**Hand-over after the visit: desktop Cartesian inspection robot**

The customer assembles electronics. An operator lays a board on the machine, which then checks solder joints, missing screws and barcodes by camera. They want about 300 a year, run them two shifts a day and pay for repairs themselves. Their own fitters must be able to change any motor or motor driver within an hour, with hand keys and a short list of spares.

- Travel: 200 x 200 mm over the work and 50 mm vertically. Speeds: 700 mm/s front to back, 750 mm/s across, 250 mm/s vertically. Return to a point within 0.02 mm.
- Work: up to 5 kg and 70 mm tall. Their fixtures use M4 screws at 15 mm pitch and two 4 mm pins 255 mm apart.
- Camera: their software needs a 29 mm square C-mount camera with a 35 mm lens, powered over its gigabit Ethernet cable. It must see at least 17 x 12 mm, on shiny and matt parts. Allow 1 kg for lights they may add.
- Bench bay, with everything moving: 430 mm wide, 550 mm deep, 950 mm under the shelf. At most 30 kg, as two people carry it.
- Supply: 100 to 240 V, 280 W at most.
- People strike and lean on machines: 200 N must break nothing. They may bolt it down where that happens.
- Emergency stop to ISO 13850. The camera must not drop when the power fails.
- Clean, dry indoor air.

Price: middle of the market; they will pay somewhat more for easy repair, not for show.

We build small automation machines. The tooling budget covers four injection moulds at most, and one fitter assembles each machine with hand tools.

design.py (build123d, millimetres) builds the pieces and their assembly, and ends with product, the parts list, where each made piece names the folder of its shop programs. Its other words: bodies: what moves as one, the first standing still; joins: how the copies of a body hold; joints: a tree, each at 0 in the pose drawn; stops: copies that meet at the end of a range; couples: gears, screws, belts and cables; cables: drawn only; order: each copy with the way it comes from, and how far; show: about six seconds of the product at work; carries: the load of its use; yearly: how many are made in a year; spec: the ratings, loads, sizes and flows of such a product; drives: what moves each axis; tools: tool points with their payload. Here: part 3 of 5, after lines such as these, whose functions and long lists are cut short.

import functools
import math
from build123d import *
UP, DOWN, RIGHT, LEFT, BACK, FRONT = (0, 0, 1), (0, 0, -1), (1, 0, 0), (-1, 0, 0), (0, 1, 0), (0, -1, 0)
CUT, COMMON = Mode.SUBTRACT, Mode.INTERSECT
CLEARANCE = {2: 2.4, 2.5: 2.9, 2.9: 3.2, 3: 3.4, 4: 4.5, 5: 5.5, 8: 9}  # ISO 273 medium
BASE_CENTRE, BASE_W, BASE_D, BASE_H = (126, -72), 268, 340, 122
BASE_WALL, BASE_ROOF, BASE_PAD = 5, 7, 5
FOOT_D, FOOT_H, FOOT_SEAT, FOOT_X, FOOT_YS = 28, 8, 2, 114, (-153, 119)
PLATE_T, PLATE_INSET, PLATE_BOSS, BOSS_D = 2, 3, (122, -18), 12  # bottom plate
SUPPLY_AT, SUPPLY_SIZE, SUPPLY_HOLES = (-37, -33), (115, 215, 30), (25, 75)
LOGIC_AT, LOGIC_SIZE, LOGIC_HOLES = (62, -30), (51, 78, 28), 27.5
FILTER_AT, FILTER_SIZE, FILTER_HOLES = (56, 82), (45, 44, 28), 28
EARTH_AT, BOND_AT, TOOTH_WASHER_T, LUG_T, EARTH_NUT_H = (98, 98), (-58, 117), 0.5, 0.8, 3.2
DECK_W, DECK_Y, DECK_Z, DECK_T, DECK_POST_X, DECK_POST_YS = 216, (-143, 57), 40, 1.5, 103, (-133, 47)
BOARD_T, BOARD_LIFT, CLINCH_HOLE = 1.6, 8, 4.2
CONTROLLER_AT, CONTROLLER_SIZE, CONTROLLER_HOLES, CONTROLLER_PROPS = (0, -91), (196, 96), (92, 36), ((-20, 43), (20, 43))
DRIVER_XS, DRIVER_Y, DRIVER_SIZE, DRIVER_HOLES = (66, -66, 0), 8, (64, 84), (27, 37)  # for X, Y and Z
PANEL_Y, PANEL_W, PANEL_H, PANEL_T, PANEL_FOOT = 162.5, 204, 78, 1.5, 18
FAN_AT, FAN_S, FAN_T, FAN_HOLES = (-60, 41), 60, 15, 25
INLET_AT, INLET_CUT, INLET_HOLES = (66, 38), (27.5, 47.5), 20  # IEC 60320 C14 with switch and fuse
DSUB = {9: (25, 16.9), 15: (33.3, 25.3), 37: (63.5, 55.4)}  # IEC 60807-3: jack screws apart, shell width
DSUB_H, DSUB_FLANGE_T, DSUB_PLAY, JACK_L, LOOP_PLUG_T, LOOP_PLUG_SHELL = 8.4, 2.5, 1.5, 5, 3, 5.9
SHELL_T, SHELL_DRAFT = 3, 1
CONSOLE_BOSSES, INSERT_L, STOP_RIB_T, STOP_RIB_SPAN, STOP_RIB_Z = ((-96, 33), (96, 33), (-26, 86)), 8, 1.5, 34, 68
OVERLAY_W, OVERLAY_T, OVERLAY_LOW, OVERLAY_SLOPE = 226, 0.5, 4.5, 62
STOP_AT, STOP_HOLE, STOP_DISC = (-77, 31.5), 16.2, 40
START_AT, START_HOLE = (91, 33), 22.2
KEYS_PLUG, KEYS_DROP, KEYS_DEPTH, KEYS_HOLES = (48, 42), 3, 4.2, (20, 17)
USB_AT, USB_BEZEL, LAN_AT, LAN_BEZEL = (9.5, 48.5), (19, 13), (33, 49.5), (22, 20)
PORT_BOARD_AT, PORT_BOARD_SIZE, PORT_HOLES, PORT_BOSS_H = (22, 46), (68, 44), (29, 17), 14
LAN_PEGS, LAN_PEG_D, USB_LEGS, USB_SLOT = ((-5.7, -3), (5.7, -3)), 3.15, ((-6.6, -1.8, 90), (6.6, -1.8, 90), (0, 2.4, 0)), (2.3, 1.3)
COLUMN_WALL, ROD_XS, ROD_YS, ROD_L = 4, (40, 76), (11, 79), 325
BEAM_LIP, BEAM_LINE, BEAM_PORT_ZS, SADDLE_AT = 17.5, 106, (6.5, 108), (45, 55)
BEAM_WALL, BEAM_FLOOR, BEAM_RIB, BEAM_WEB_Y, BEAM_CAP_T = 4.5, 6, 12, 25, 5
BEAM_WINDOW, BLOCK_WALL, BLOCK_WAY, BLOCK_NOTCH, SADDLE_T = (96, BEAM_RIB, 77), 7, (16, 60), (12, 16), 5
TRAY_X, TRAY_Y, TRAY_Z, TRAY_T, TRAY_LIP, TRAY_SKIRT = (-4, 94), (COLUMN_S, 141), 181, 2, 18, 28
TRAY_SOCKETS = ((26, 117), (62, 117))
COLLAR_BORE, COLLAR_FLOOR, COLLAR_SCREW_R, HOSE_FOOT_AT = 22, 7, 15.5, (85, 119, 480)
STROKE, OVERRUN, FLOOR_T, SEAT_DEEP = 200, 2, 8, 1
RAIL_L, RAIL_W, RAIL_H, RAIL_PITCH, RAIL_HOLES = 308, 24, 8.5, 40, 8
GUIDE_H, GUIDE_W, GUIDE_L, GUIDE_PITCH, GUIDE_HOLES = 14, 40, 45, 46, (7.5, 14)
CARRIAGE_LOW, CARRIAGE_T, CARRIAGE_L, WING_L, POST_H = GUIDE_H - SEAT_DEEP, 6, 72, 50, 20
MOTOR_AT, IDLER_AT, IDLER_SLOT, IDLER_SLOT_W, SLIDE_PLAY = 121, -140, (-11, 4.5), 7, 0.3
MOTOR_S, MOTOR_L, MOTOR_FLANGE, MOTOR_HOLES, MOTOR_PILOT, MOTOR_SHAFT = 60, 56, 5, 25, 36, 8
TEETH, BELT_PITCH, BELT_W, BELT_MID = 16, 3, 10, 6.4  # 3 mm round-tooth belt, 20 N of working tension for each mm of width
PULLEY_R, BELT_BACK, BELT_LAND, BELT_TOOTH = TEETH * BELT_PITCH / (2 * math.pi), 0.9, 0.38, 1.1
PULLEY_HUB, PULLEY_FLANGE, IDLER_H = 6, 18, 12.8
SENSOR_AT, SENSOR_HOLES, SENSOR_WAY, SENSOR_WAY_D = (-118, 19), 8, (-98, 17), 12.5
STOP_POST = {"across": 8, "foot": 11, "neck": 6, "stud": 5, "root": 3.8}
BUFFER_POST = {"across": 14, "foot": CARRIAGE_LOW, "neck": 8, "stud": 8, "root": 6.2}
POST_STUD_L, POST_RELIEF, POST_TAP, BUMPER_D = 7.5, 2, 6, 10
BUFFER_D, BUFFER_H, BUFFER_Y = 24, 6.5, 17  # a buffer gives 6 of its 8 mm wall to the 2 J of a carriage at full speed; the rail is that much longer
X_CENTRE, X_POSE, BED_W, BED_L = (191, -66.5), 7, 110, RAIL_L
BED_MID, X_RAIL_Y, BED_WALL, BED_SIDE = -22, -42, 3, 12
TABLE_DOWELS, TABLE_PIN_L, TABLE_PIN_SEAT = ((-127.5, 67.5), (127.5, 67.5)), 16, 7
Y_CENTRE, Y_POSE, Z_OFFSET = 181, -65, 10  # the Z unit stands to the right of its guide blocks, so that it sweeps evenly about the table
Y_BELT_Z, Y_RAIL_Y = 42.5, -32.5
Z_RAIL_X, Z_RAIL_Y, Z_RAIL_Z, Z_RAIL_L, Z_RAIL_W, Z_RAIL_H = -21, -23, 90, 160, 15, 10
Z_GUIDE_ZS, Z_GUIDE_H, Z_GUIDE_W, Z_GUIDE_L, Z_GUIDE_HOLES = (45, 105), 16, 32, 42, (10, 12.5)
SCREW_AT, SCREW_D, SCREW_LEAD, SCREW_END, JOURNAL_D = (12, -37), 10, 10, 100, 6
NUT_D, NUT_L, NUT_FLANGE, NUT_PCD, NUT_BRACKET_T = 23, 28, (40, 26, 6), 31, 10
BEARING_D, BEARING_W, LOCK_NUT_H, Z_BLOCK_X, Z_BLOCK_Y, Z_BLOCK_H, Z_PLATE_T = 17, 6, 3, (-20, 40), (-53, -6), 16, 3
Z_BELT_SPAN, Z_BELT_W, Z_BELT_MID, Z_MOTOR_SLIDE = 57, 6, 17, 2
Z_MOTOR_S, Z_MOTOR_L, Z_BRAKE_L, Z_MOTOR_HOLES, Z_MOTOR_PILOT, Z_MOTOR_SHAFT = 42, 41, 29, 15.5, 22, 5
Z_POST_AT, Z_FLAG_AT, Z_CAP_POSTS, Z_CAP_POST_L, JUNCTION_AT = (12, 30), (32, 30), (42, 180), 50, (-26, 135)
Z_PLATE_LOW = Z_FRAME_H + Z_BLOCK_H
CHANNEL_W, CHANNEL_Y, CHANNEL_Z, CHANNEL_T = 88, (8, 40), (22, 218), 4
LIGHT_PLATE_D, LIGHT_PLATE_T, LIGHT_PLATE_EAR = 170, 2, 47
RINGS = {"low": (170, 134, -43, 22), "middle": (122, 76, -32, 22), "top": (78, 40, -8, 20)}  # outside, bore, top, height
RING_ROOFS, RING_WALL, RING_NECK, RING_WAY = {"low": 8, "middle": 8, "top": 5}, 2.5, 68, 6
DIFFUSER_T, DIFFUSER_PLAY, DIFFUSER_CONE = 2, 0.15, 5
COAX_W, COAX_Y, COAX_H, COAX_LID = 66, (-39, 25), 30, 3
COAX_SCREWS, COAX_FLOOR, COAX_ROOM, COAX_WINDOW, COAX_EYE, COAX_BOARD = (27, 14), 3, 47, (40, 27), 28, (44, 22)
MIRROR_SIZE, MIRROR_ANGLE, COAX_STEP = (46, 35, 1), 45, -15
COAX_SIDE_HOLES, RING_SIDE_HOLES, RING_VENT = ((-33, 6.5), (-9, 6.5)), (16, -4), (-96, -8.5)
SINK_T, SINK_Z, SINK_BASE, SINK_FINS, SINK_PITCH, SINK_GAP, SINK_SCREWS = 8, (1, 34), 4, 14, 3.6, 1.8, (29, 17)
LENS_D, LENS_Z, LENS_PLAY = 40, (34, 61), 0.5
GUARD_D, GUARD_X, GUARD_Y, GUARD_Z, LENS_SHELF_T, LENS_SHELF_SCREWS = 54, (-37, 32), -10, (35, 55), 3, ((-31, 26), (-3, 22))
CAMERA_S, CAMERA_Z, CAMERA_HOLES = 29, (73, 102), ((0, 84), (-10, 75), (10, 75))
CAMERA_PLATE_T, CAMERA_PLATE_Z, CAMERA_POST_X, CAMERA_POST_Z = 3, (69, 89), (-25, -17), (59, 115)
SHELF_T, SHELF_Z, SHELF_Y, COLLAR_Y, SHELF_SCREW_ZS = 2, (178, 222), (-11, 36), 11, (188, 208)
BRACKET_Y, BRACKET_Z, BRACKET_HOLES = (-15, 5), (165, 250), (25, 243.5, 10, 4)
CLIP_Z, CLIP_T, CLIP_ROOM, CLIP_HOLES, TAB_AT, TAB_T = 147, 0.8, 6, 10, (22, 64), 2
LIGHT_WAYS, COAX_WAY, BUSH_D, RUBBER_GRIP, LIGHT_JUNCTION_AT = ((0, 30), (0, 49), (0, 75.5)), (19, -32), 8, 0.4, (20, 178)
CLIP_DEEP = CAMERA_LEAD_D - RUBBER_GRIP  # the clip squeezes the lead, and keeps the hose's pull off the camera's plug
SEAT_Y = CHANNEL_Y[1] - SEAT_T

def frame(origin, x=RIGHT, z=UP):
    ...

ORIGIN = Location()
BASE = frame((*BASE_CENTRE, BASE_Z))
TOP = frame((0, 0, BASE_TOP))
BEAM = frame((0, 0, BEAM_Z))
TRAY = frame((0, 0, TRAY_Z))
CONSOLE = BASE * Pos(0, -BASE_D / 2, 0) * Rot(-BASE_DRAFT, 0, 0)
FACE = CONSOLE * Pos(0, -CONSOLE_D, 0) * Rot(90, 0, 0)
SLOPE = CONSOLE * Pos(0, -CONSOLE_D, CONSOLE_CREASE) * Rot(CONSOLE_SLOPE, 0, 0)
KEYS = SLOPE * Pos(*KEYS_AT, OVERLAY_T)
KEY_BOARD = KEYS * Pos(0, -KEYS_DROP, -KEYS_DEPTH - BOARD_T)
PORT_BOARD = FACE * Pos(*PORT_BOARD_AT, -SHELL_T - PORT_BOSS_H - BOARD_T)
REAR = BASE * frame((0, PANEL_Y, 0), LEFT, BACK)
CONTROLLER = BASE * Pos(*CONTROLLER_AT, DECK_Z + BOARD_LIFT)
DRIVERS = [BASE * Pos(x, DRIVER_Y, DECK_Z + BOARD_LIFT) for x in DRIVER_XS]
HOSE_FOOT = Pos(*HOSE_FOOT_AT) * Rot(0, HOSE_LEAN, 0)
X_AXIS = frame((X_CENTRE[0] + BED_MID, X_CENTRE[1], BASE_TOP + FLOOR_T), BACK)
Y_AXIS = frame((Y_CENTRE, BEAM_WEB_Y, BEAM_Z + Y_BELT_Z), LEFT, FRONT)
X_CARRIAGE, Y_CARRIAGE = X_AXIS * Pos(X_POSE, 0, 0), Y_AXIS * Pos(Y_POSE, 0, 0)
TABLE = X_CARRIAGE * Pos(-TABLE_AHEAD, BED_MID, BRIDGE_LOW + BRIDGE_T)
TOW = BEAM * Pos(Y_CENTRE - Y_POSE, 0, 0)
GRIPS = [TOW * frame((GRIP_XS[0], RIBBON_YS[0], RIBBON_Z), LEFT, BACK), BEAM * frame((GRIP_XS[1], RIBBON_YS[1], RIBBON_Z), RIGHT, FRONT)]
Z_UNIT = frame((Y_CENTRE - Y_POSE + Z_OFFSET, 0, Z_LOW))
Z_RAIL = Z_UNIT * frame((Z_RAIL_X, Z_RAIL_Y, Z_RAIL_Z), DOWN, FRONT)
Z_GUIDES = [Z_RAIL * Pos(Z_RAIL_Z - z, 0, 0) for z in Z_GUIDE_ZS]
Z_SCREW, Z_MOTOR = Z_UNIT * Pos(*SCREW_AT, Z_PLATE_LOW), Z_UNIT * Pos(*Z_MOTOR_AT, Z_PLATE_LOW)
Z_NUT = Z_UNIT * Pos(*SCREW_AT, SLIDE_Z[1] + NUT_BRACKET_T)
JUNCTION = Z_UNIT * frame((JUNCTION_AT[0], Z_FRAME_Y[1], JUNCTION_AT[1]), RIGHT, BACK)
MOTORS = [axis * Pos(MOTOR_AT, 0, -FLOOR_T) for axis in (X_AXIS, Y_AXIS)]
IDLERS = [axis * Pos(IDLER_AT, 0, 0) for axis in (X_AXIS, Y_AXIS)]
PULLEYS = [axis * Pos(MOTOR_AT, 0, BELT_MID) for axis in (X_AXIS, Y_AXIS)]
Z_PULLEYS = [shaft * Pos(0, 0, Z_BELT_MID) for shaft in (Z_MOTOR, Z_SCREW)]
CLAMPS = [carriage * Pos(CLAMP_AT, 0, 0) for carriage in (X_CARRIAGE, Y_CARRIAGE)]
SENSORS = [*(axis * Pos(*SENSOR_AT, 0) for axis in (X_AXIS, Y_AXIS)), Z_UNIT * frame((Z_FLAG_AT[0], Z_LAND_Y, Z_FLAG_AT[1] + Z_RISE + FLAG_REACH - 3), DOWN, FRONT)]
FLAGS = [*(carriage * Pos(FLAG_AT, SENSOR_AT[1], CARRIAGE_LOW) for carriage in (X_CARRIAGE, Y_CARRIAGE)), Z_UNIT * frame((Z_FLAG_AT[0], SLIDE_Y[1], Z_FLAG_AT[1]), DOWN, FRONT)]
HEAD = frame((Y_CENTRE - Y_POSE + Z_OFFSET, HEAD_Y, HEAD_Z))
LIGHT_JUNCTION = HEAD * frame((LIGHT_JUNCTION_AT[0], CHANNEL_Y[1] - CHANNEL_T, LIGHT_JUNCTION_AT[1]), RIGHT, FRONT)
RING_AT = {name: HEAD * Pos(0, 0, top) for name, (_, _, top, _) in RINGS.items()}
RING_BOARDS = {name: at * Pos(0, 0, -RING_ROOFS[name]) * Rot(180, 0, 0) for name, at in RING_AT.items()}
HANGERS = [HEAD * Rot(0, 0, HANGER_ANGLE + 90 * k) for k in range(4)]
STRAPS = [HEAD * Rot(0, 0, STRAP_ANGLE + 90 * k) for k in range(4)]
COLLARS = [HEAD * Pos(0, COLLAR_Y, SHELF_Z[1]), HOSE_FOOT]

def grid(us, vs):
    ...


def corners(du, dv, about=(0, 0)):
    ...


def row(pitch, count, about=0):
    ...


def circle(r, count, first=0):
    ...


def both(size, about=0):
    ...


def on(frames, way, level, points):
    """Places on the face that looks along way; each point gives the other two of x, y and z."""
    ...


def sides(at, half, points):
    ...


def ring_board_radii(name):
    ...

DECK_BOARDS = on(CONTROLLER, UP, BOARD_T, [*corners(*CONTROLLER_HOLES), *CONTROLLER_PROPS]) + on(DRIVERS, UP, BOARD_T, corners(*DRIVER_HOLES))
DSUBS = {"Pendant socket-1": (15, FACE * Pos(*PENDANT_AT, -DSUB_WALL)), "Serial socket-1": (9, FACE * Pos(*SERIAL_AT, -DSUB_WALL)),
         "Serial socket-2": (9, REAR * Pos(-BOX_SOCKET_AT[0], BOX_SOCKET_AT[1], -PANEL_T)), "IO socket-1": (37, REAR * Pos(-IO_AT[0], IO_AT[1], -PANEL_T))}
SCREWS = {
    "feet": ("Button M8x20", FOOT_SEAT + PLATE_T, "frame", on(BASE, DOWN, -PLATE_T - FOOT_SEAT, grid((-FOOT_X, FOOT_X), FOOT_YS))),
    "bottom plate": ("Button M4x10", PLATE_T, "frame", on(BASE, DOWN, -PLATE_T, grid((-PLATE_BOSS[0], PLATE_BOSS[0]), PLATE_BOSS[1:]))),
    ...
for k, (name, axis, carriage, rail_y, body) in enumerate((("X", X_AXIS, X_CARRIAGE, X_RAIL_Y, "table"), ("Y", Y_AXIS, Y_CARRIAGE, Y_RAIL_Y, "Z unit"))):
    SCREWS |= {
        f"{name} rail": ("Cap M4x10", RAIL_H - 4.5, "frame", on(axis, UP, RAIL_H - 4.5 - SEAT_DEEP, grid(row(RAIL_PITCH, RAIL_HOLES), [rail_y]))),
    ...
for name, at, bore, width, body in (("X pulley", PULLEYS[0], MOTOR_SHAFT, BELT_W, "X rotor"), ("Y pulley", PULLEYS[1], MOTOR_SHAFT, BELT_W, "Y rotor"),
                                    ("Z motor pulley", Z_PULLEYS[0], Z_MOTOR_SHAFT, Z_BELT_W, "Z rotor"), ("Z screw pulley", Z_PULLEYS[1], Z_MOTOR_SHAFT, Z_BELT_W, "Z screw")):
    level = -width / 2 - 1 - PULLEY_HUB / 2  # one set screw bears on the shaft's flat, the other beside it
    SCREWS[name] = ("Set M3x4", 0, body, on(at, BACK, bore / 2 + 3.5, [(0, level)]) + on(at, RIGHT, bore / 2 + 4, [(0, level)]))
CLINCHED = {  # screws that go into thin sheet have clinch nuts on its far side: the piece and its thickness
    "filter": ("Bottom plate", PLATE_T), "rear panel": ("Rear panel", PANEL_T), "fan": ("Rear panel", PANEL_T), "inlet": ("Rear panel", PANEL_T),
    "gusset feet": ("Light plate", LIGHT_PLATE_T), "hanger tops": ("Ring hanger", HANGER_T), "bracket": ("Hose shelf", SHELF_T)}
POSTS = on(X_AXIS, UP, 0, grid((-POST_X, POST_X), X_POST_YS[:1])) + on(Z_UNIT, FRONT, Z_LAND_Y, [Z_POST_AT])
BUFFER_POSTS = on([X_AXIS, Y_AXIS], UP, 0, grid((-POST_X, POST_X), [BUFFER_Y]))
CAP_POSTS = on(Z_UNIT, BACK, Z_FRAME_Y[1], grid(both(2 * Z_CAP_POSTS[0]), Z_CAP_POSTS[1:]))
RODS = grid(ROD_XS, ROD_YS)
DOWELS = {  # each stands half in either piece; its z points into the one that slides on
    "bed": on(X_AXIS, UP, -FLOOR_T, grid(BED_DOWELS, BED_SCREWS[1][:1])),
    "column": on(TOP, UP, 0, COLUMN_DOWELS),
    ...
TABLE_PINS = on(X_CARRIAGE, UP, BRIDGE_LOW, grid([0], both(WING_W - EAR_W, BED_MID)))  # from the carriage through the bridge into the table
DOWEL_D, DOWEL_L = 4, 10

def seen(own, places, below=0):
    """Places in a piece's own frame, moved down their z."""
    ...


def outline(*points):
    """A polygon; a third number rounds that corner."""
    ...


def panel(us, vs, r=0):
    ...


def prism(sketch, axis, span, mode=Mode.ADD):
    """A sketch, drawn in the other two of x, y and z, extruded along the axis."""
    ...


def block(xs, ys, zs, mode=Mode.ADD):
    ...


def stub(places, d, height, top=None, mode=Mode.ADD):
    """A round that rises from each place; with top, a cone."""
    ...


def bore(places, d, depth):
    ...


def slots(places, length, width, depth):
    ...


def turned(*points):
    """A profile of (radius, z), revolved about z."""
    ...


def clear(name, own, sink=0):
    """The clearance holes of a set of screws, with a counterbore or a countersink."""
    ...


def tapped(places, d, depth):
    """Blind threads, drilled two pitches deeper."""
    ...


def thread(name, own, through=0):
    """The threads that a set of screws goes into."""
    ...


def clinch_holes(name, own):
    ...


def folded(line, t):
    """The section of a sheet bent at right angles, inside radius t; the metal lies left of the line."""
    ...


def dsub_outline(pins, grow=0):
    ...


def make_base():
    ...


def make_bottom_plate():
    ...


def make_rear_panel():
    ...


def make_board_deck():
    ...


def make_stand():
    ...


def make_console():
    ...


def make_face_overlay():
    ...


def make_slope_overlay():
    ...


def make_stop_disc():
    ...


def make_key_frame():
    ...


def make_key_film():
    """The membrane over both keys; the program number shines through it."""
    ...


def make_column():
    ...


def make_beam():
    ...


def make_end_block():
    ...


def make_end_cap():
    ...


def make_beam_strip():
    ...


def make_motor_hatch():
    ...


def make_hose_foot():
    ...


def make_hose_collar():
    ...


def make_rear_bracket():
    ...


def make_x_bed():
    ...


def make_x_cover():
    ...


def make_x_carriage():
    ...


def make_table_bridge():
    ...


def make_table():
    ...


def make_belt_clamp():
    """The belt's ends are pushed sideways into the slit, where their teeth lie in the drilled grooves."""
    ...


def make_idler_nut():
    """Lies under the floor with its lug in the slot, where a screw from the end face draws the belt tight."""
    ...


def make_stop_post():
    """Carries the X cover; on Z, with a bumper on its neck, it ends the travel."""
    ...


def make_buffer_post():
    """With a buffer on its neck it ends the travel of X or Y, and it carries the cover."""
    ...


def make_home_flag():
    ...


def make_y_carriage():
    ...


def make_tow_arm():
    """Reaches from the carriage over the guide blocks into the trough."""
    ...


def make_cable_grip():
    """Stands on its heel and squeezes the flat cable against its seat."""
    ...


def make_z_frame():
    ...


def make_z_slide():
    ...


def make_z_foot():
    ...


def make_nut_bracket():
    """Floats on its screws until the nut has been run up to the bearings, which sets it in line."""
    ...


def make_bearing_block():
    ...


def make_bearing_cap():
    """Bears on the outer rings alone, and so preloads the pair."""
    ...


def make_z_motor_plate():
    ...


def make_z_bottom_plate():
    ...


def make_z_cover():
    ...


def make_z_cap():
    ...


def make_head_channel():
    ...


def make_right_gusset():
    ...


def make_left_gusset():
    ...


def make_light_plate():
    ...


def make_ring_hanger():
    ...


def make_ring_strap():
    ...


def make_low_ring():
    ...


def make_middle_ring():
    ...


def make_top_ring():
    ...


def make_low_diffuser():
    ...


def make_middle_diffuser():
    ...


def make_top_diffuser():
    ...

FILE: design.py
def make_coax_body():
    front, rear = COAX_Y
    with BuildPart() as body:
        block(both(COAX_W), COAX_Y, (0, COAX_H))
        prism(panel(both(COAX_ROOM), (front - 10, rear - 6), 5.2), "z", (COAX_FLOOR, COAX_H), CUT)  # room for lamp and mirror
        prism(panel(both(COAX_WINDOW[0]), both(COAX_WINDOW[1]), 5.2), "z", (0, COAX_FLOOR), CUT)  # lights 23 x 14 of a shiny part; the camera sees 19 x 14
        clear("coax", HEAD)
        thread("heat sink", HEAD)
        tapped(sides(ORIGIN, COAX_W / 2, COAX_SIDE_HOLES), 3, 5)
    return body.part


def make_mirror_wedge():
    """One on either wall; the half mirror lies on their slopes, and the diffuser against their backs."""
    middle, reach = (COAX_H + COAX_FLOOR) / 2, 12.5
    rise = reach * math.tan(math.radians(MIRROR_ANGLE))
    with BuildPart() as wedge:
        prism(outline((COAX_STEP, COAX_FLOOR), (reach, COAX_FLOOR), (reach, middle - rise), (-reach, middle + rise), (COAX_STEP, middle + rise)), "x", both(DIFFUSER_T))
    return wedge.part


def make_coax_lid():
    with BuildPart() as lid:
        prism(panel(both(COAX_W), COAX_Y), "z", (COAX_H, COAX_H + COAX_LID))
        bore([Pos(0, 0, COAX_H + COAX_LID)], COAX_EYE, COAX_LID)
        bore([Pos(*COAX_WAY, COAX_H + COAX_LID)], BUSH_D, COAX_LID)
        clear("coax", HEAD)
    return lid.part


def make_coax_diffuser():
    with BuildPart() as plate:
        prism(panel(both(COAX_ROOM - 0.4), (COAX_FLOOR, COAX_H - 0.3), 0.5), "y", (COAX_STEP - DIFFUSER_T, COAX_STEP))
    return plate.part


def sink_section():
    rear, front = COAX_Y[0], COAX_Y[0] - SINK_T
    with BuildSketch() as section:
        add(panel(both(COAX_W), (front, rear), 0.5))
        for x in row(SINK_PITCH, SINK_FINS):
            add(panel(both(SINK_GAP, x), (front - 2, rear - SINK_BASE), 0.6), mode=CUT)
    return section.sketch


def make_heat_sink():
    with BuildPart() as sink:
        prism(sink_section(), "z", SINK_Z)
        clear("heat sink", HEAD, 2)
    return sink.part


def make_lens_guard():
    """Stands clear of the lens, which only the camera holds."""
    with BuildPart() as guard:
        with BuildSketch(Plane.XY.offset(GUARD_Z[0])) as shape:
            Circle(GUARD_D / 2)
            add(panel(GUARD_X, (GUARD_Y, SEAT_Y), 2))
            fillet([v for v in shape.vertices() if abs(math.hypot(v.X, v.Y) - GUARD_D / 2) < 0.01 and abs(v.Y) > 1], 3.2)
            Circle(LENS_D / 2 + LENS_PLAY, mode=CUT)
        extrude(amount=GUARD_Z[1] - GUARD_Z[0])
        thread("lens guard", HEAD)
        thread("lens shelf", HEAD)
    return guard.part


def make_lens_shelf():
    with BuildPart() as shelf:
        with BuildSketch(Plane.XY.offset(GUARD_Z[1])):
            add(panel(GUARD_X, (GUARD_Y, SEAT_Y - 0.5), 2))
            Circle(LENS_D / 2 + 2 * LENS_PLAY, mode=CUT)
        extrude(amount=LENS_SHELF_T)
        clear("lens shelf", HEAD)
    return shelf.part


def make_camera_post():
    (low, high), rear = CAMERA_POST_Z, SEAT_Y
    with BuildPart() as post:
        prism(outline((rear, low), (-CAMERA_S / 2, low), (-CAMERA_S / 2, 82, 1), (14, 82, 5.2), (14, high, 1), (rear, high)), "x", CAMERA_POST_X)
        thread("camera post", HEAD)
        thread("camera plate", HEAD)
    return post.part


def make_camera_plate():
    (low, high), (x0, x1), y = CAMERA_PLATE_Z, CAMERA_POST_X, -CAMERA_S / 2
    with BuildPart() as plate:
        prism(outline((x0 - 1, CAMERA_POST_Z[0]), (x1 + 1, CAMERA_POST_Z[0]), (x1 + 1, low - 4), (x1 + 6, low), (-y, low), (-y, high), (x1 + 1, high), (x0 - 1, high - 10)), "y", (y - CAMERA_PLATE_T, y))
        clear("camera plate", HEAD)
        clear("camera", HEAD)
    return plate.part


def make_cable_clip():
    web, reach, half = CHANNEL_Y[1] - CHANNEL_T, CLIP_HOLES + 4, CLIP_ROOM / 2
    with BuildPart() as clip:
        prism(folded([(reach, web), (half, web), (half, web - CLIP_DEEP), (-half, web - CLIP_DEEP), (-half, web), (-reach, web)], CLIP_T), "z", both(9, CLIP_Z))
        clear("clip", HEAD)
    return clip.part


def make_cable_tab():
    x, (y, z) = CHANNEL_W / 2, TAB_AT
    with BuildPart() as tab:
        prism(folded([(x, z + 4), (x, z - 9), (x + 18, z - 9)], TAB_T), "y", both(22, y))
        clear("tab", HEAD)
        bore([Pos(x + 11, y, z - 9 + TAB_T)], 6.5, TAB_T)  # ties the lead of a side light
    return tab.part


def make_hose_shelf():
    half, (low, top) = CHANNEL_W / 2 + SHELF_T, SHELF_Z
    with BuildPart() as shelf:
        prism(folded([(half, low), (half, top), (-half, top), (-half, low)], SHELF_T), "y", SHELF_Y)
        prism(panel(SHELF_Y, (low, 2 * top), 4), "x", both(2 * half), COMMON)
        bore([Pos(0, COLLAR_Y, top)], COLLAR_BORE, SHELF_T)
        clear("head collar", HEAD)
        clear("shelf", HEAD)
        clinch_holes("bracket", HEAD)
    return shelf.part


def make_hose_bracket():
    half, (front, rear), (low, high) = CHANNEL_W / 2 + 2 * SHELF_T, BRACKET_Y, BRACKET_Z
    x, first, pitch, count = BRACKET_HOLES
    with BuildPart() as bracket:
        prism(folded([(-half, rear), (-half, front), (half, front), (half, rear)], SHELF_T), "z", BRACKET_Z)
        prism(outline((front, low), (rear, low, 10), (rear, high, 3), (front, high)), "x", both(2 * half), COMMON)
        bore(on(ORIGIN, FRONT, front, grid((-x, x), [first - pitch * k for k in range(count)])), 3.5, SHELF_T)
        clear("bracket", HEAD)
    return bracket.part


# ---- circuit boards, bare
def board(size, holes=(), d=3.2):
    with BuildPart() as bare:
        prism(panel(both(size[0]), both(size[1]), 2), "z", (0, BOARD_T))
        if holes:
            bore(on(ORIGIN, UP, BOARD_T, holes), d, BOARD_T)
    return bare.part


def make_controller_board():
    return board(CONTROLLER_SIZE, [*corners(*CONTROLLER_HOLES), *CONTROLLER_PROPS])


def make_driver_board():
    return board(DRIVER_SIZE, corners(*DRIVER_HOLES))


def make_key_board():
    return board(KEYS_PLUG, corners(*KEYS_HOLES), 2.7)


def make_port_board():
    lan, usb = (Pos(x - PORT_BOARD_AT[0], y - PORT_BOARD_AT[1], BOARD_T) for x, y in (LAN_AT, USB_AT))
    with BuildPart() as bare:
        add(board(PORT_BOARD_SIZE, corners(*PORT_HOLES)))
        bore(on(lan, UP, 0, LAN_PEGS), LAN_PEG_D, BOARD_T)
        slots([usb * Pos(x, y, 0) * Rot(0, 0, angle) for x, y, angle in USB_LEGS], *USB_SLOT, BOARD_T)
    return bare.part


def make_coax_board():
    return board(COAX_BOARD)


def ring_board(name):
    r0, r1 = ring_board_radii(name)
    with BuildPart() as bare:
        turned((r0, 0), (r1, 0), (r1, BOARD_T), (r0, BOARD_T))
        bore(on(ORIGIN, UP, BOARD_T, circle((r0 + r1) / 2, 3)), 2.7, BOARD_T)
    return bare.part


def make_low_board():
    return ring_board("low")


def make_middle_board():
    return ring_board("middle")


def make_top_board():
    return ring_board("top")


# ---- standard parts
def hexagon(across, zs, mode=Mode.ADD):
    prism(outline(*circle(across / math.sqrt(3), 6)), "z", zs, mode)


def tube(inside, outside, zs):
    turned((inside / 2, zs[0]), (outside / 2, zs[0]), (outside / 2, zs[1]), (inside / 2, zs[1]))


@functools.cache
def make_screw(size):
    kind, numbers = size.split()
    d, length = map(float, numbers.lstrip("M").split("x"))
    r, tip = d / 2, [(0, -length), (0.38 * d, -length), (d / 2, 0.12 * d - length)]
    wide, high = {"Cap": ({2: 1.9, 3: 2.75, 4: 3.5, 5: 4.25}.get(d), d), "Button": (min(0.95 * d, 7), 0.55 * d), "Tapping": (2.75, 2.4)}.get(kind, (0, 0))
    with BuildPart() as screw:
        if kind == "Flat":
            turned(*tip, (r, -0.62 * d), (1.12 * d, 0), (0, 0))
        elif kind == "Set":
            turned(*tip, (r, 0), (0, 0))
        elif kind == "Cap":
            turned(*tip, (r, 0), (wide, 0), (wide, 0.9 * high), (wide - 0.1 * d, high), (0, high))
        else:
            turned(*tip, (r, 0), (wide, 0), (wide, 0.15 * high), (0.86 * wide, 0.55 * high), (0.5 * wide, high), (0, high))
        hexagon({"Cap": 0.8, "Set": 0.5}.get(kind, 0.62) * d, (high - 0.4 * d, high), CUT)
    return screw.part


def make_nut(d, across, height):
    with BuildPart() as nut:
        hexagon(across, (0, height))
        bore([Pos(0, 0, height)], d, height)
    return nut.part


def make_clinch_nut():
    with BuildPart() as nut:
        turned((1.5, -0.9), (CLINCH_HOLE / 2, -0.9), (CLINCH_HOLE / 2, 0), (3.15, 0), (3.15, 1.5), (1.5, 1.5))
    return nut.part


def make_washer(inside, outside, height):
    with BuildPart() as washer:
        tube(inside, outside, (0, height))
    return washer.part


def make_pin(d, length):
    with BuildPart() as pin:
        turned((0, 0), (0.4 * d, 0), (d / 2, 0.1 * d), (d / 2, length - 0.1 * d), (0.4 * d, length), (0, length))
    return pin.part


def make_tie_rod():
    with BuildPart() as rod:
        turned((0, 0), (4, 0), (4, 0.6 - ROD_L), (3.4, -ROD_L), (0, -ROD_L))
    return rod.part


def make_insert():
    with BuildPart() as insert:
        tube(4, 5, (-INSERT_L, 0))
    return insert.part


def make_post(length, across=5.5, stud=6):
    """A male-female hexagon standoff M3."""
    with BuildPart() as post:
        hexagon(across, (0, length))
        stub([Pos(0, 0, -stud)], 3, stud)
        bore([Pos(0, 0, length)], 3, min(8, length - 1.5))
    return post.part


def make_deck_post():
    with BuildPart() as post:
        hexagon(7, (0, DECK_Z))
        bore([Pos(0, 0, DECK_Z), Rot(180, 0, 0)], 4, 10)
    return post.part


def make_bumper():
    with BuildPart() as bumper:
        tube(STOP_POST["neck"] - RUBBER_GRIP, BUMPER_D, (STOP_POST["foot"], POST_H - 1))
    return bumper.part


def make_buffer():
    with BuildPart() as buffer:
        tube(BUFFER_POST["neck"] - RUBBER_GRIP, BUFFER_D, (BUFFER_POST["foot"], BUFFER_POST["foot"] + BUFFER_H))
    return buffer.part


def make_cable_bush(wall):
    r = (BUSH_D + RUBBER_GRIP) / 2
    with BuildPart() as bush:
        turned((2, -wall), (r, -wall), (r, 0), (r + 0.6, 0), (r + 0.6, 1), (2, 1))
    return bush.part


def make_lead_sleeve(length):
    with BuildPart() as sleeve:
        tube(3, RING_WAY + RUBBER_GRIP, (0, length))
    return sleeve.part


def make_foot():
    with BuildPart() as foot:
        turned((4.2, 0), (FOOT_D / 2, 0), (FOOT_D / 2 - 0.5, -FOOT_H, 2), (7.5, -FOOT_H), (7.5, -FOOT_SEAT), (4.2, -FOOT_SEAT))
    return foot.part


def make_saddle():
    with BuildPart() as saddle:
        block(both(22), both(12), (0, SADDLE_T))
        bore([Pos(0, 0, SADDLE_T)], 4, SADDLE_T)
        for x in (-7, 7):
            block(both(3, x), both(12), (1.5, 3.5), CUT)  # for a cable tie
    return saddle.part


# ---- guides
def rail_section(w, h, play=0):
    half = [(w / 2 + play, -play), (w / 2 + play, 0.45 * h), (w / 2 - 1 + play, 0.58 * h), (w / 2 - 1 + play, 0.68 * h), (w / 2 + play, 0.8 * h), (w / 2 + play, h + play)]
    return outline(*half, *[(-y, z) for y, z in half[::-1]])

def make_rail(length, w, h, count, d):
    with BuildPart() as rail:
        prism(rail_section(w, h), "x", both(length))
        holes = on(ORIGIN, UP, h, grid(row(RAIL_PITCH, count), [0]))
        bore(holes, d + 0.5, h)
        bore(holes, 2 * d, 4.5)
    return rail.part


def make_guide(length, w, h, rail_w, rail_h, holes):
    with BuildPart() as guide:
        block(both(length - 14), both(w), (3.5, h))
        block(both(length), both(w - 1), (3.5, h - 0.5))  # end caps and wipers
        prism(rail_section(rail_w, rail_h, 0.1), "x", both(length), CUT)
        bore(on(ORIGIN, UP, h, corners(*holes)), 3, 4.2)
    return guide.part


# ---- motors, pulleys and belts
def motor_outline(side):
    s, c = side / 2, side / 14
    return outline((-s + c, -s), (s - c, -s), (s, c - s), (s, s - c), (s - c, s), (c - s, s), (-s, s - c), (-s, c - s))


def make_stator(side, length, holes, pilot, shaft, flange=0):
    """The case of a stepper: two end bells and the laminated stack, with the lead's outlet toward -y."""
    with BuildPart() as case:
        prism(motor_outline(side), "z", (-9, 0))
        prism(motor_outline(side - 1), "z", (-length, 0))
        prism(motor_outline(side), "z", (-length, 10 - length))
        stub([ORIGIN], pilot, 1.5)
        block(both(12), (-side / 2 - 3, 0), (1 - length, 9 - length))
        bore([Pos(0, 0, 1.5)], shaft + 0.1, length + 1.5)
        bore([Pos(0, 0, -10)], 0.55 * side + 0.6, length - 21)
        bore(on(ORIGIN, UP, 0, corners(holes, holes)), CLEARANCE[4] if flange else 3, flange or 4.5)
        for x, y in corners(side / 2, side / 2) if flange else ():  # the screws lie in notches behind the flange
            prism(panel(both(19, x), both(19, y), 4.5), "z", (-length, -flange), CUT)
    return case.part


def make_rotor(side, length, shaft, reach, tail=0):
    with BuildPart() as rotor:
        stub([Pos(0, 0, -length - tail)], shaft, length + tail + reach)
        stub([Pos(0, 0, 11.5 - length)], 0.55 * side, length - 22)
        block(both(shaft), (shaft / 2 - 0.5, shaft), (1.6, reach), CUT)  # the flat
    return rotor.part


def make_brake():
    with BuildPart() as brake:
        prism(motor_outline(Z_MOTOR_S), "z", (-Z_MOTOR_L - 5, -Z_MOTOR_L))
        stub([Pos(0, 0, -Z_MOTOR_L - Z_BRAKE_L)], Z_MOTOR_S - 2, Z_BRAKE_L - 5)
        block(both(8), (-Z_MOTOR_S / 2 - 2, 0), (-Z_MOTOR_L - 20, -Z_MOTOR_L - 14))
        bore([Pos(0, 0, -Z_MOTOR_L)], Z_MOTOR_SHAFT + 0.1, Z_BRAKE_L - 8)
    return brake.part


def toothed_wheel(width):
    """Teeth between two flanges, about the belt's middle."""
    with BuildSketch(mode=Mode.PRIVATE) as teeth:
        Circle(PULLEY_R - BELT_LAND)
        with PolarLocations(PULLEY_R - BELT_LAND - 0.2, TEETH, 180 / TEETH):
            Circle(1.05, mode=CUT)
    prism(teeth.sketch, "z", both(width + 0.8))
    stub([Pos(0, 0, width / 2 + 0.4), Pos(0, 0, -width / 2 - 1)], PULLEY_FLANGE, 0.6)


def make_pulley(width, shaft):
    level = -width / 2 - 1 - PULLEY_HUB / 2
    with BuildPart() as pulley:
        toothed_wheel(width)
        stub([Pos(0, 0, level - PULLEY_HUB / 2)], PULLEY_FLANGE, PULLEY_HUB)
        bore([Pos(0, 0, width)], shaft, 3 * width + PULLEY_HUB)
        stub(on(ORIGIN, BACK, 0, [(0, level)]) + on(ORIGIN, RIGHT, 0, [(0, level)]), 3, PULLEY_FLANGE, mode=CUT)
    return pulley.part


def make_idler_wheel():
    with BuildPart() as wheel:
        toothed_wheel(BELT_W)
        bore([Pos(0, 0, BELT_W)], 8.1, 2 * BELT_W)
    return wheel.part


def make_idler_bearings():
    """The inner rings of the idler's two bearings and their spacer."""
    with BuildPart() as core:
        turned((2.5, 0), (5.5, 0), (5.5, 0.3), (4, 0.3), (4, 4.4), (3.2, 4.4), (3.2, 8.4), (4, 8.4), (4, IDLER_H - 0.3), (5, IDLER_H - 0.3), (5, IDLER_H), (2.5, IDLER_H))
    return core.part


def belt_point(span, s, h):
    """The point s along the pitch line, clockwise from above the first pulley, and h outside it."""
    arc = math.pi * PULLEY_R
    if s >= span + arc:
        x, y = belt_point(span, s - span - arc, h)
        return span - x, -y
    turn = max(s - span, 0) / PULLEY_R
    return min(s, span) + (PULLEY_R + h) * math.sin(turn), (PULLEY_R + h) * math.cos(turn)


def make_belt(span, width):
    tooth = ((-0.95, 0), (-0.5, BELT_TOOTH), (0.5, BELT_TOOTH), (0.95, 0))
    with BuildPart() as belt:
        with BuildSketch():
            with Locations((span / 2, 0)):
                SlotCenterToCenter(span, 2 * (PULLEY_R + BELT_BACK))
            Polygon(*[belt_point(span, (k + 0.5) * BELT_PITCH + u, -BELT_LAND - deep) for k in range(2 * span // BELT_PITCH + TEETH) for u, deep in tooth][::-1], align=None, mode=CUT)
        extrude(amount=width / 2, both=True)
    return belt.part


def make_ball_screw():
    """With its upper end machined: a journal for two bearings, the lock nut's thread and a drive end with a flat."""
    shoulder, top = -2 * BEARING_W, Z_BELT_MID + Z_BELT_W / 2 + 1
    with BuildPart() as screw:
        turned((0, SCREW_END - Z_PLATE_LOW), (SCREW_D / 2 - 0.5, SCREW_END - Z_PLATE_LOW), (SCREW_D / 2, SCREW_END - Z_PLATE_LOW + 0.5), (SCREW_D / 2, shoulder - 1), (SCREW_D / 2 - 0.5, shoulder),
               (JOURNAL_D / 2, shoulder), (JOURNAL_D / 2, 6), (Z_MOTOR_SHAFT / 2, 6), (Z_MOTOR_SHAFT / 2, top), (0, top))
        block(both(JOURNAL_D), (Z_MOTOR_SHAFT / 2 - 0.5, JOURNAL_D), (7, top), CUT)
    return screw.part


def make_ball_nut():
    across, flats, t = NUT_FLANGE
    with BuildPart() as nut:
        stub([ORIGIN], across, t)
        block(both(across), both(flats), (0, t), COMMON)
        stub([Pos(0, 0, t - NUT_L)], NUT_D, NUT_L - t)
        bore([Pos(0, 0, t)], SCREW_D + 0.2, NUT_L)
        clear("ball nut", Z_NUT)
    return nut.part


def make_bearing_ring(outer):
    with BuildPart() as ring:
        if outer:
            turned((BEARING_D / 2, 0), (BEARING_D / 2, BEARING_W), (6.8, BEARING_W), (6.8, BEARING_W - 0.5), (4.85, BEARING_W - 0.5), (4.85, 0.5), (6.8, 0.5), (6.8, 0))
        else:
            tube(JOURNAL_D, 9.6, (0, BEARING_W))
    return ring.part


def make_home_sensor():
    with BuildPart() as sensor:
        block(both(22), both(13), (0, 3))
        block(both(6), both(13), (0, 11))
        block(both(6), both(5), (4.5, 11), CUT)
        bore(on(ORIGIN, UP, 3, grid(both(2 * SENSOR_HOLES), [0])), 3.2, 3)
    return sensor.part


def make_junction():
    with BuildPart() as junction:
        block(both(33), both(12), (0, 3))
        block(both(19), both(12), (0, 12))
        block(both(16), both(8), (7, 12), CUT)
        clear("junction", JUNCTION)
    return junction.part


# ---- electrics
def make_supply(size, holes, d, terminals):
    w, length, h = size
    with BuildPart() as supply:
        block(both(w), both(length), (0, h))
        block(both(w - 3), (length / 2 - 15, length / 2), (8, h), CUT)
        block(both(9 * terminals), (length / 2 - 13, length / 2 - 2), (8, 17))  # the terminal strip
        stub(on(ORIGIN, UP, 17, grid(row(9, terminals), [length / 2 - 7.5])), 6, 2)
        slots(on(ORIGIN, UP, h, grid(both(w / 2), row(10, length // 14, -7))), 0.35 * w, 4, 1)
        bore(on(ORIGIN, DOWN, 0, holes), d, 5)
    return supply.part


def make_filter():
    w, length, h = FILTER_SIZE
    with BuildPart() as case:
        prism(panel(both(w), both(length), 3), "z", (0, h))
        prism(panel(both(2 * FILTER_HOLES + 9), both(14), 4), "z", (0, 1))
        for x in (-12, 12):
            block(both(6.3, x), both(length + 16), (14, 14.8))  # line and load tabs
        block(both(6.3), (0, length / 2 + 8), (21, 21.8))  # earth tab
        bore(on(ORIGIN, UP, 1, grid(both(2 * FILTER_HOLES), [0])), 3.4, 1)
    return case.part


def make_inlet():
    w, h = INLET_CUT
    with BuildPart() as inlet:
        prism(panel(both(31), both(51.5), 2), "z", (0, 3))
        prism(panel(both(50), both(11), 5), "z", (0, 3))
        prism(panel(both(w - 0.4), both(h - 0.4), 1.5), "z", (-24, 0))
        prism(outline((-12.3, -21.8), (12.3, -21.8), (12.3, -10.2), (7.3, -5.2), (-7.3, -5.2), (-12.3, -10.2)), "z", (-13.5, 3), CUT)
        for x, y in ((-7, -15.5), (7, -15.5), (0, -11.5)):
            block(both(2, x), both(4, y), (-14, 1))
            block(both(0.8, x), both(4.8, y), (-32, -24))
        for x in (-5, 5):
            block(both(0.8, x), both(4.8, 14), (-32, -24))
        block(both(23), both(7, 0.3), (3, 4))  # fuse drawer
        prism(outline((-8.8, 3), (8.8, 3), (8.8, 7), (0, 4.5), (-8.8, 4.5)), "y", both(12.6, 14))  # rocker
        seats = on(ORIGIN, UP, 3, grid(both(2 * INLET_HOLES), [0]))
        bore(seats, 3.4, 3)
        stub(seen(ORIGIN, seats, 1.86), 3, 1.86, top=6.72, mode=CUT)
    return inlet.part


def make_fan_frame():
    with BuildPart() as fan:
        prism(panel(both(FAN_S), both(FAN_S), 4), "z", (0, FAN_T))
        bore([Pos(0, 0, FAN_T)], FAN_S - 3, FAN_T)
        stub([ORIGIN], 29, 2.4)
        stub([ORIGIN], 8, 11)
        with PolarLocations(21, 3, 90):
            Box(16, 3, 2.4, align=(Align.CENTER, Align.CENTER, Align.MIN))
        bore(on(ORIGIN, UP, FAN_T, corners(FAN_HOLES, FAN_HOLES)), 3.5, FAN_T)
    return fan.part


def make_fan_rotor():
    with BuildPart() as rotor:
        stub([Pos(0, 0, 3)], 29, 11)
        with Locations(*[Rot(0, 0, 360 * k / 7) * Pos(20, 0, 8.5) * Rot(40, 0, 0) for k in range(7)]):
            Box(14, 13, 0.9)
        bore([Pos(0, 0, 11.1)], 8.1, 9)
    return rotor.part


def make_earth_lug():
    with BuildPart() as lug:
        tube(4.3, 8, (0, LUG_T))
        block((3, 10), both(4), (0, LUG_T))
        stub(on(ORIGIN, RIGHT, 8, [(0, 2)]), 4, 8)
    return lug.part


def make_dsub(pins):
    apart = DSUB[pins][0]
    with BuildPart() as socket:
        prism(panel(both(apart + 6.6), both(12.5), 1), "z", (-DSUB_FLANGE_T, 0))
        prism(dsub_outline(pins), "z", (-9, 7))
        prism(dsub_outline(pins, -0.6), "z", (6.5, 7), CUT)
        contacts = grid(row(2.77, pins // 2 + 1), [1.42]) + grid(row(2.77, pins // 2), [-1.42])
        bore(on(ORIGIN, UP, 6.5, contacts), 1.1, 3)
        bore(on(ORIGIN, UP, 0, grid(both(apart), [0])), 3, DSUB_FLANGE_T)
    return socket.part


def make_loop_plug():
    """Closes both loops of the stop circuit while no switch box is plugged in; z = 0 on the jack screws."""
    with BuildPart() as plug:
        prism(panel(both(DSUB[9][0] + 6.6), both(12.5), 1), "z", (0, LOOP_PLUG_T))
        prism(panel(both(18), both(12), 2), "z", (0, 14))
        prism(dsub_outline(9, 0.5), "z", (-LOOP_PLUG_SHELL, 0))
        prism(dsub_outline(9, 0.1), "z", (-LOOP_PLUG_SHELL, 0.5), CUT)
        bore(on(ORIGIN, UP, LOOP_PLUG_T, grid(both(DSUB[9][0]), [0])), 3.2, LOOP_PLUG_T)
    return plug.part


def make_port(bezel, mouth):
    """An upright board socket with its bezel."""
    reach = PORT_BOSS_H + SHELL_T + OVERLAY_T + 1.5
    with BuildPart() as port:
        prism(panel(both(bezel[0]), both(bezel[1]), 1), "z", (0, reach))
        block(both(mouth[0]), both(mouth[1]), (reach - 10, reach), CUT)
        block(both(mouth[0] - 2), both(1.8, mouth[1] / 2 - 1.8), (reach - 10, reach - 2))
    return port.part


STOP_PANEL, START_PANEL = SHELL_T + 2 * OVERLAY_T, SHELL_T + OVERLAY_T


def make_stop_body():
    with BuildPart() as body:
        turned((0, -24), (8, -24), (8, 0), (10, 0), (10, 3), (5, 3), (5, 9), (0, 9))
        for x, y in corners(4, 3):
            block(both(2.8, x), both(0.5, y), (-29, -24))
    return body.part


def make_stop_head():
    with BuildPart() as head:
        turned((10.2, 3.5), (12.5, 3.5), (15, 11), (15, 15.5, 1.5), (8, 17), (0, 17.3), (0, 12.5), (5.05, 12.5), (5.05, 6.5), (10.2, 6.5))
    return head.part


def make_start_body():
    with BuildPart() as body:
        turned((0, -20), (11, -20), (11, 0), (13, 0), (13, 0.8), (12.4, 1.4), (9.55, 1.4), (9.55, -6), (0, -6))
        for x in (-4, 4):
            block(both(0.5, x), both(2.8), (-25, -20))
    return body.part


def make_start_cap():
    with BuildPart() as cap:
        turned((0, -3.5), (9.5, -3.5), (9.5, 1.6, 0.5), (0, 1.6))
    return cap.part


def make_bulkhead():
    """An M12 feed-through (IEC 61076-2) for a 16 mm hole: the head's cable is plugged in above, the controller's below."""
    with BuildPart() as socket:
        hexagon(19, (0, 4))
        turned((0, 14), (5, 14), (5, 4), (8, 0), (8, -12), (6, -12), (6, -3), (4, -3), (4, -10), (0, -10))
    return socket.part


# ---- optics
def make_camera():
    low, high = CAMERA_Z
    with BuildPart() as camera:
        prism(panel(both(CAMERA_S), both(CAMERA_S), 1.5), "z", CAMERA_Z)
        stub([Pos(0, 0, LENS_Z[1])], 28, low - LENS_Z[1])
        stub([Pos(0, 0, LENS_Z[1])], 25.4, 6, mode=CUT)  # C mount, 1 inch by 32
        prism(panel((-9, -1), (-11, 11), 1), "z", (high, high + 9))  # network plug with its lock screw
        stub([Pos(-5, 7, high)], 7, 12)
        stub([Pos(8, -5, high)], 9, 7)  # the I/O socket, unused, and its cap's anchor
        stub([Pos(9, 9, high)], 5, 6)
        bore(seen(HEAD, SCREWS["camera"][3], CAMERA_PLATE_T), 2, 4)
    return camera.part


def make_lens():
    low, high = LENS_Z
    with BuildPart() as lens:
        turned((0, low + 1.5), (12, low + 3), (15, low + 3), (17, low), (LENS_D / 2, low), (LENS_D / 2, GUARD_Z[1]), (15.5, GUARD_Z[1]), (15.5, high), (12.7, high), (12.7, high + 4), (0, high + 4))
        stub([Rot(0, 0, a) * frame((15, 0, high - 3), BACK, RIGHT) for a in (-100, -55)], 5, 7)  # lock screws of iris and focus
    return lens.part


def make_half_mirror():
    """Its coated face looks down."""
    with BuildPart() as plate:
        block(both(MIRROR_SIZE[0]), both(MIRROR_SIZE[1]), (0, MIRROR_SIZE[2]))
    return plate.part


# ---- assembly
def heads(size):
    return [place for kind, _, _, places in SCREWS.values() if kind == size for place in places]


STOP, START = SLOPE * Pos(*STOP_AT, 2 * OVERLAY_T), SLOPE * Pos(*START_AT, OVERLAY_T)
FAN = REAR * Pos(-FAN_AT[0], FAN_AT[1], -PANEL_T) * Rot(180, 0, 0)
INLET = REAR * Pos(-INLET_AT[0], INLET_AT[1], 0)
EARTH, BOND = BASE * Pos(*EARTH_AT, 0), BASE * frame((*BOND_AT, BASE_H - BASE_ROOF - BASE_PAD), FRONT, DOWN)
STUD_LUGS = [EARTH * Pos(0, 0, TOOTH_WASHER_T + k * (LUG_T + EARTH_NUT_H)) * Rot(0, 0, angle) for k, angle in enumerate((90, -90, 0))]
LUGS = [*STUD_LUGS, BOND * Pos(0, 0, TOOTH_WASHER_T)]
CLINCH_NUTS = [place * Rot(180, 0, 0) for name, (_, t) in CLINCHED.items() for place in seen(ORIGIN, SCREWS[name][3], SCREWS[name][1] + t)]
ROD_SEATS = on(BASE, DOWN, BASE_H - BASE_ROOF - BASE_PAD, [(x - BASE_CENTRE[0], y - BASE_CENTRE[1]) for x, y in RODS])
JACKS = [place for pins, at in DSUBS.values() for place in on(at, UP, PANEL_T, grid(both(DSUB[pins][0]), [0]))]
BULKHEADS = on(TRAY, UP, 0, TRAY_SOCKETS)
TOP_SLEEVE_L = RING_ROOFS["top"] - RINGS["top"][2] - LIGHT_PLATE_T
Z_BEARINGS = [Z_SCREW * Pos(0, 0, -k * BEARING_W) for k in (2, 1)]

if __name__ == "__main__":
    jack_screw, post, buffer_post, buffer, clinch_nut = make_post(JACK_L, 4.8, 4), make_stop_post(), make_buffer_post(), make_buffer(), make_clinch_nut()
    grip, wedge, junction, long_dowel = make_cable_grip(), make_mirror_wedge(), make_junction(), make_pin(DOWEL_D, TABLE_PIN_L)
    guide = make_guide(GUIDE_L, GUIDE_W, GUIDE_H, RAIL_W, RAIL_H, GUIDE_HOLES)
    z_guide = make_guide(Z_GUIDE_L, Z_GUIDE_W, Z_GUIDE_H, Z_RAIL_W, Z_RAIL_H, Z_GUIDE_HOLES)
    rails = [axis * Pos(0, y, -SEAT_DEEP) for axis, y in ((X_AXIS, X_RAIL_Y), (Y_AXIS, Y_RAIL_Y))]
    guides = [rail * Pos(x, 0, 0) for rail, pose in zip(rails, (X_POSE, Y_POSE)) for x in both(GUIDE_PITCH, pose)]
    rail, stator = make_rail(RAIL_L, RAIL_W, RAIL_H, RAIL_HOLES, 4), make_stator(MOTOR_S, MOTOR_L, MOTOR_HOLES, MOTOR_PILOT, MOTOR_SHAFT, MOTOR_FLANGE)
    rotor, pulley, belt = make_rotor(MOTOR_S, MOTOR_L, MOTOR_SHAFT, 20), make_pulley(BELT_W, MOTOR_SHAFT), make_belt(MOTOR_AT - IDLER_AT, BELT_W)
    idler_wheel, idler_bearings, z_pulley = make_idler_wheel(), make_idler_bearings(), make_pulley(Z_BELT_W, Z_MOTOR_SHAFT)
    clamp, flag, sensor, hanger, strap = make_belt_clamp(), make_home_flag(), make_home_sensor(), make_ring_hanger(), make_ring_strap()
    collar, driver, foot, deck_post, standoff = make_hose_collar(), make_driver_board(), make_foot(), make_deck_post(), make_washer(3, CLINCH_HOLE, BOARD_LIFT)
    rod, rod_washer, rod_nut, dowel, insert = make_tie_rod(), make_washer(8.4, 16, 1.6), make_nut(8, 13, 6.8), make_pin(DOWEL_D, DOWEL_L), make_insert()
    idler_nut, lock_nut, cap_post, serial = make_idler_nut(), make_nut(JOURNAL_D, 10, LOCK_NUT_H), make_post(Z_CAP_POST_L), make_dsub(9)
    lug, earth_nut, tooth_washer = make_earth_lug(), make_nut(4, 7, EARTH_NUT_H), make_washer(4.3, 8, TOOTH_WASHER_T)
    bulkhead, bulkhead_nut, inner_ring, outer_ring = make_bulkhead(), make_nut(16, 19, 3), make_bearing_ring(False), make_bearing_ring(True)
    assembly = Compound(children=[
        BASE * make_base(),  # Base-1
        BASE * make_bottom_plate(),  # Bottom plate-1
        BASE * make_rear_panel(),  # Rear panel-1
        BASE * make_board_deck(),  # Board deck-1
        TOP * make_stand(),  # Stand-1
        *[place * foot for place in on(BASE, UP, -PLATE_T, grid((-FOOT_X, FOOT_X), FOOT_YS))],  # Foot
        BASE * Pos(*SUPPLY_AT, 0) * make_supply(SUPPLY_SIZE, corners(*SUPPLY_HOLES), 4, 7),  # Motor supply-1
        BASE * Pos(*LOGIC_AT, 0) * make_supply(LOGIC_SIZE, grid([0], both(2 * LOGIC_HOLES)), 3, 5),  # Logic supply-1
        BASE * Pos(*FILTER_AT, 0) * make_filter(),  # Mains filter-1
        INLET * make_inlet(),  # Mains inlet-1
        *[place * tooth_washer for place in (EARTH, BOND)],  # Tooth washer
        *[place * lug for place in LUGS],  # Earth lug
        *[place * Pos(0, 0, LUG_T) * earth_nut for place in STUD_LUGS],  # Earth nut
        *[place * clinch_nut for place in CLINCH_NUTS],  # Clinch nut
        FAN * make_fan_frame(),  # Fan frame-1
        FAN * make_fan_rotor(),  # Fan rotor-1
        *[place * deck_post for place in on(BASE, UP, 0, grid((-DECK_POST_X, DECK_POST_X), DECK_POST_YS))],  # Deck post
        *[place * standoff for place in seen(ORIGIN, DECK_BOARDS, BOARD_T + BOARD_LIFT)],  # Board standoff
        CONTROLLER * make_controller_board(),  # Controller board-1
        *[place * driver for place in DRIVERS],  # Driver board
        CONSOLE * make_console(),  # Console-1
        *[place * insert for place in on(CONSOLE, BACK, 0, CONSOLE_BOSSES)],  # Console insert
        FACE * make_face_overlay(),  # Face overlay-1
        SLOPE * make_slope_overlay(),  # Slope overlay-1
        STOP * Pos(0, 0, -OVERLAY_T) * make_stop_disc(),  # Stop disc-1
        STOP * make_stop_body(),  # Stop button-1
        STOP * make_stop_head(),  # Stop head-1
        STOP * Pos(0, 0, -STOP_PANEL - 4) * make_nut(16, 19, 4),  # Stop nut-1
        START * make_start_body(),  # Start button-1
        START * make_start_cap(),  # Start cap-1
        START * Pos(0, 0, -START_PANEL - 3) * make_nut(22, 25, 3),  # Start nut-1
        KEYS * make_key_frame(),  # Key frame-1
        KEYS * make_key_film(),  # Key film-1
        KEY_BOARD * make_key_board(),  # Key board-1
        PORT_BOARD * make_port_board(),  # Port board-1
        FACE * Pos(*USB_AT, -SHELL_T - PORT_BOSS_H) * make_port(USB_BEZEL, (12.5, 5.1)),  # Memory port-1
        FACE * Pos(*LAN_AT, -SHELL_T - PORT_BOSS_H) * make_port(LAN_BEZEL, (11.9, 10.5)),  # Network port-1
        DSUBS["Pendant socket-1"][1] * make_dsub(15),  # Pendant socket-1
        DSUBS["Serial socket-1"][1] * serial,  # Serial socket-1
        DSUBS["Serial socket-2"][1] * serial,  # Serial socket-2
        DSUBS["IO socket-1"][1] * make_dsub(37),  # IO socket-1
        *[place * jack_screw for place in JACKS],  # Jack screw
        DSUBS["Serial socket-2"][1] * Pos(0, 0, PANEL_T + JACK_L) * make_loop_plug(),  # Loop plug-1
        TOP * make_column(),  # Column-1
        *[place * rod for place in on(BEAM, UP, BEAM_RIB - 1, RODS)],  # Tie rod
        *[place * rod_washer for place in ROD_SEATS],  # Rod washer
        *[place * Pos(0, 0, 1.6) * rod_nut for place in ROD_SEATS],  # Rod nut
        *[place * Pos(0, 0, -DOWEL_L / 2) * dowel for places in DOWELS.values() for place in places],  # Dowel
        *[place * Pos(0, 0, -TABLE_PIN_SEAT) * long_dowel for place in TABLE_PINS],  # Long dowel
        TRAY * make_rear_bracket(),  # Rear bracket-1
        BULKHEADS[0] * bulkhead,  # Head socket-1
        BULKHEADS[1] * bulkhead,  # Camera socket-1
        *[place * Pos(0, 0, -TRAY_T - 3) * bulkhead_nut for place in BULKHEADS],  # Head socket nut
        BEAM * make_beam(),  # Beam-1
        BEAM * make_end_block(),  # End block-1
        BEAM * make_end_cap(),  # End cap-1
        BEAM * make_beam_strip(),  # Beam strip-1
        BEAM * make_motor_hatch(),  # Motor hatch-1
        on(BEAM, RIGHT, BLOCK_WALL, [SADDLE_AT])[0] * make_saddle(),  # Cable saddle-1
        HOSE_FOOT * make_hose_foot(),  # Hose foot-1
        *[place * collar for place in COLLARS],  # Hose collar
        X_AXIS * make_x_bed(),  # X bed-1
        X_AXIS * make_x_cover(),  # X cover-1
        X_CARRIAGE * make_x_carriage(),  # X carriage-1
        X_CARRIAGE * make_table_bridge(),  # Table bridge-1
        TABLE * make_table(),  # Table-1
        Y_CARRIAGE * make_y_carriage(),  # Y carriage-1
        TOW * make_tow_arm(),  # Tow arm-1
        *[place * grip for place in GRIPS],  # Cable grip
        *[place * rail for place in rails],  # Rail
        *[place * guide for place in guides],  # Guide block
        *[place * stator for place in MOTORS],  # Motor stator
        *[place * rotor for place in MOTORS],  # Motor rotor
        *[place * pulley for place in PULLEYS],  # Drive pulley
        *[place * Pos(0, 0, BELT_MID) * idler_wheel for place in IDLERS],  # Idler wheel
        *[place * idler_bearings for place in IDLERS],  # Idler bearing
        *[place * idler_nut for place in IDLERS],  # Idler nut
        *[place * Pos(0, 0, BELT_MID) * belt for place in IDLERS],  # Belt
        *[place * clamp for place in CLAMPS],  # Belt clamp
        *[place * sensor for place in SENSORS],  # Home sensor
        *[place * flag for place in FLAGS],  # Home flag
        *[place * post for place in POSTS],  # Stop post
        POSTS[2] * make_bumper(),  # Bumper-1
        *[place * buffer_post for place in BUFFER_POSTS],  # Buffer post
        *[place * buffer for place in BUFFER_POSTS],  # Buffer
        Z_UNIT * make_z_frame(),  # Z frame-1
        Z_UNIT * make_z_slide(),  # Z slide-1
        Z_UNIT * make_z_foot(),  # Z foot-1
        Z_UNIT * make_z_bottom_plate(),  # Z bottom plate-1
        Z_UNIT * make_z_cover(),  # Z cover-1
        Z_UNIT * make_z_cap(),  # Z cap-1
        *[place * cap_post for place in CAP_POSTS],  # Cap post
        *[place * junction for place in (JUNCTION, LIGHT_JUNCTION)],  # Junction
        Z_RAIL * make_rail(Z_RAIL_L, Z_RAIL_W, Z_RAIL_H, 4, 3),  # Z rail-1
        *[place * z_guide for place in Z_GUIDES],  # Z guide block
        Z_SCREW * make_bearing_block(),  # Bearing block-1
        Z_SCREW * make_bearing_cap(),  # Bearing cap-1
        Z_SCREW * make_z_motor_plate(),  # Z motor plate-1
        Z_SCREW * make_ball_screw(),  # Ball screw-1
        Z_NUT * make_ball_nut(),  # Ball nut-1
        Z_NUT * make_nut_bracket(),  # Nut bracket-1
        *[place * inner_ring for place in Z_BEARINGS],  # Bearing inner ring
        *[place * outer_ring for place in Z_BEARINGS],  # Bearing outer ring
        *[Z_SCREW * Pos(0, 0, z) * lock_nut for z in (0, LOCK_NUT_H)],  # Lock nut
        Z_MOTOR * Rot(0, 0, -90) * make_stator(Z_MOTOR_S, Z_MOTOR_L, Z_MOTOR_HOLES, Z_MOTOR_PILOT, Z_MOTOR_SHAFT),  # Z stator-1
        Z_MOTOR * make_rotor(Z_MOTOR_S, Z_MOTOR_L, Z_MOTOR_SHAFT, 22, Z_BRAKE_L - 9),  # Z rotor-1
        Z_MOTOR * Rot(0, 0, -90) * make_brake(),  # Z brake-1
        *[place * z_pulley for place in Z_PULLEYS],  # Z pulley
        Z_PULLEYS[1] * Rot(0, 0, 90) * make_belt(Z_BELT_SPAN, Z_BELT_W),  # Z belt-1
        HEAD * make_head_channel(),  # Head channel-1
        HEAD * make_right_gusset(),  # Right gusset-1
        HEAD * make_left_gusset(),  # Left gusset-1
        HEAD * make_light_plate(),  # Light plate-1
        *[place * hanger for place in HANGERS],  # Ring hanger
        *[place * strap for place in STRAPS],  # Ring strap

        RING_AT["low"] * make_low_ring(),  # Low ring-1
        RING_AT["middle"] * make_middle_ring(),  # Middle ring-1
        RING_AT["top"] * make_top_ring(),  # Top ring-1
        RING_AT["low"] * make_low_diffuser(),  # Low diffuser-1
        RING_AT["middle"] * make_middle_diffuser(),  # Middle diffuser-1
        RING_AT["top"] * make_top_diffuser(),  # Top diffuser-1
        RING_BOARDS["low"] * make_low_board(),  # Low board-1
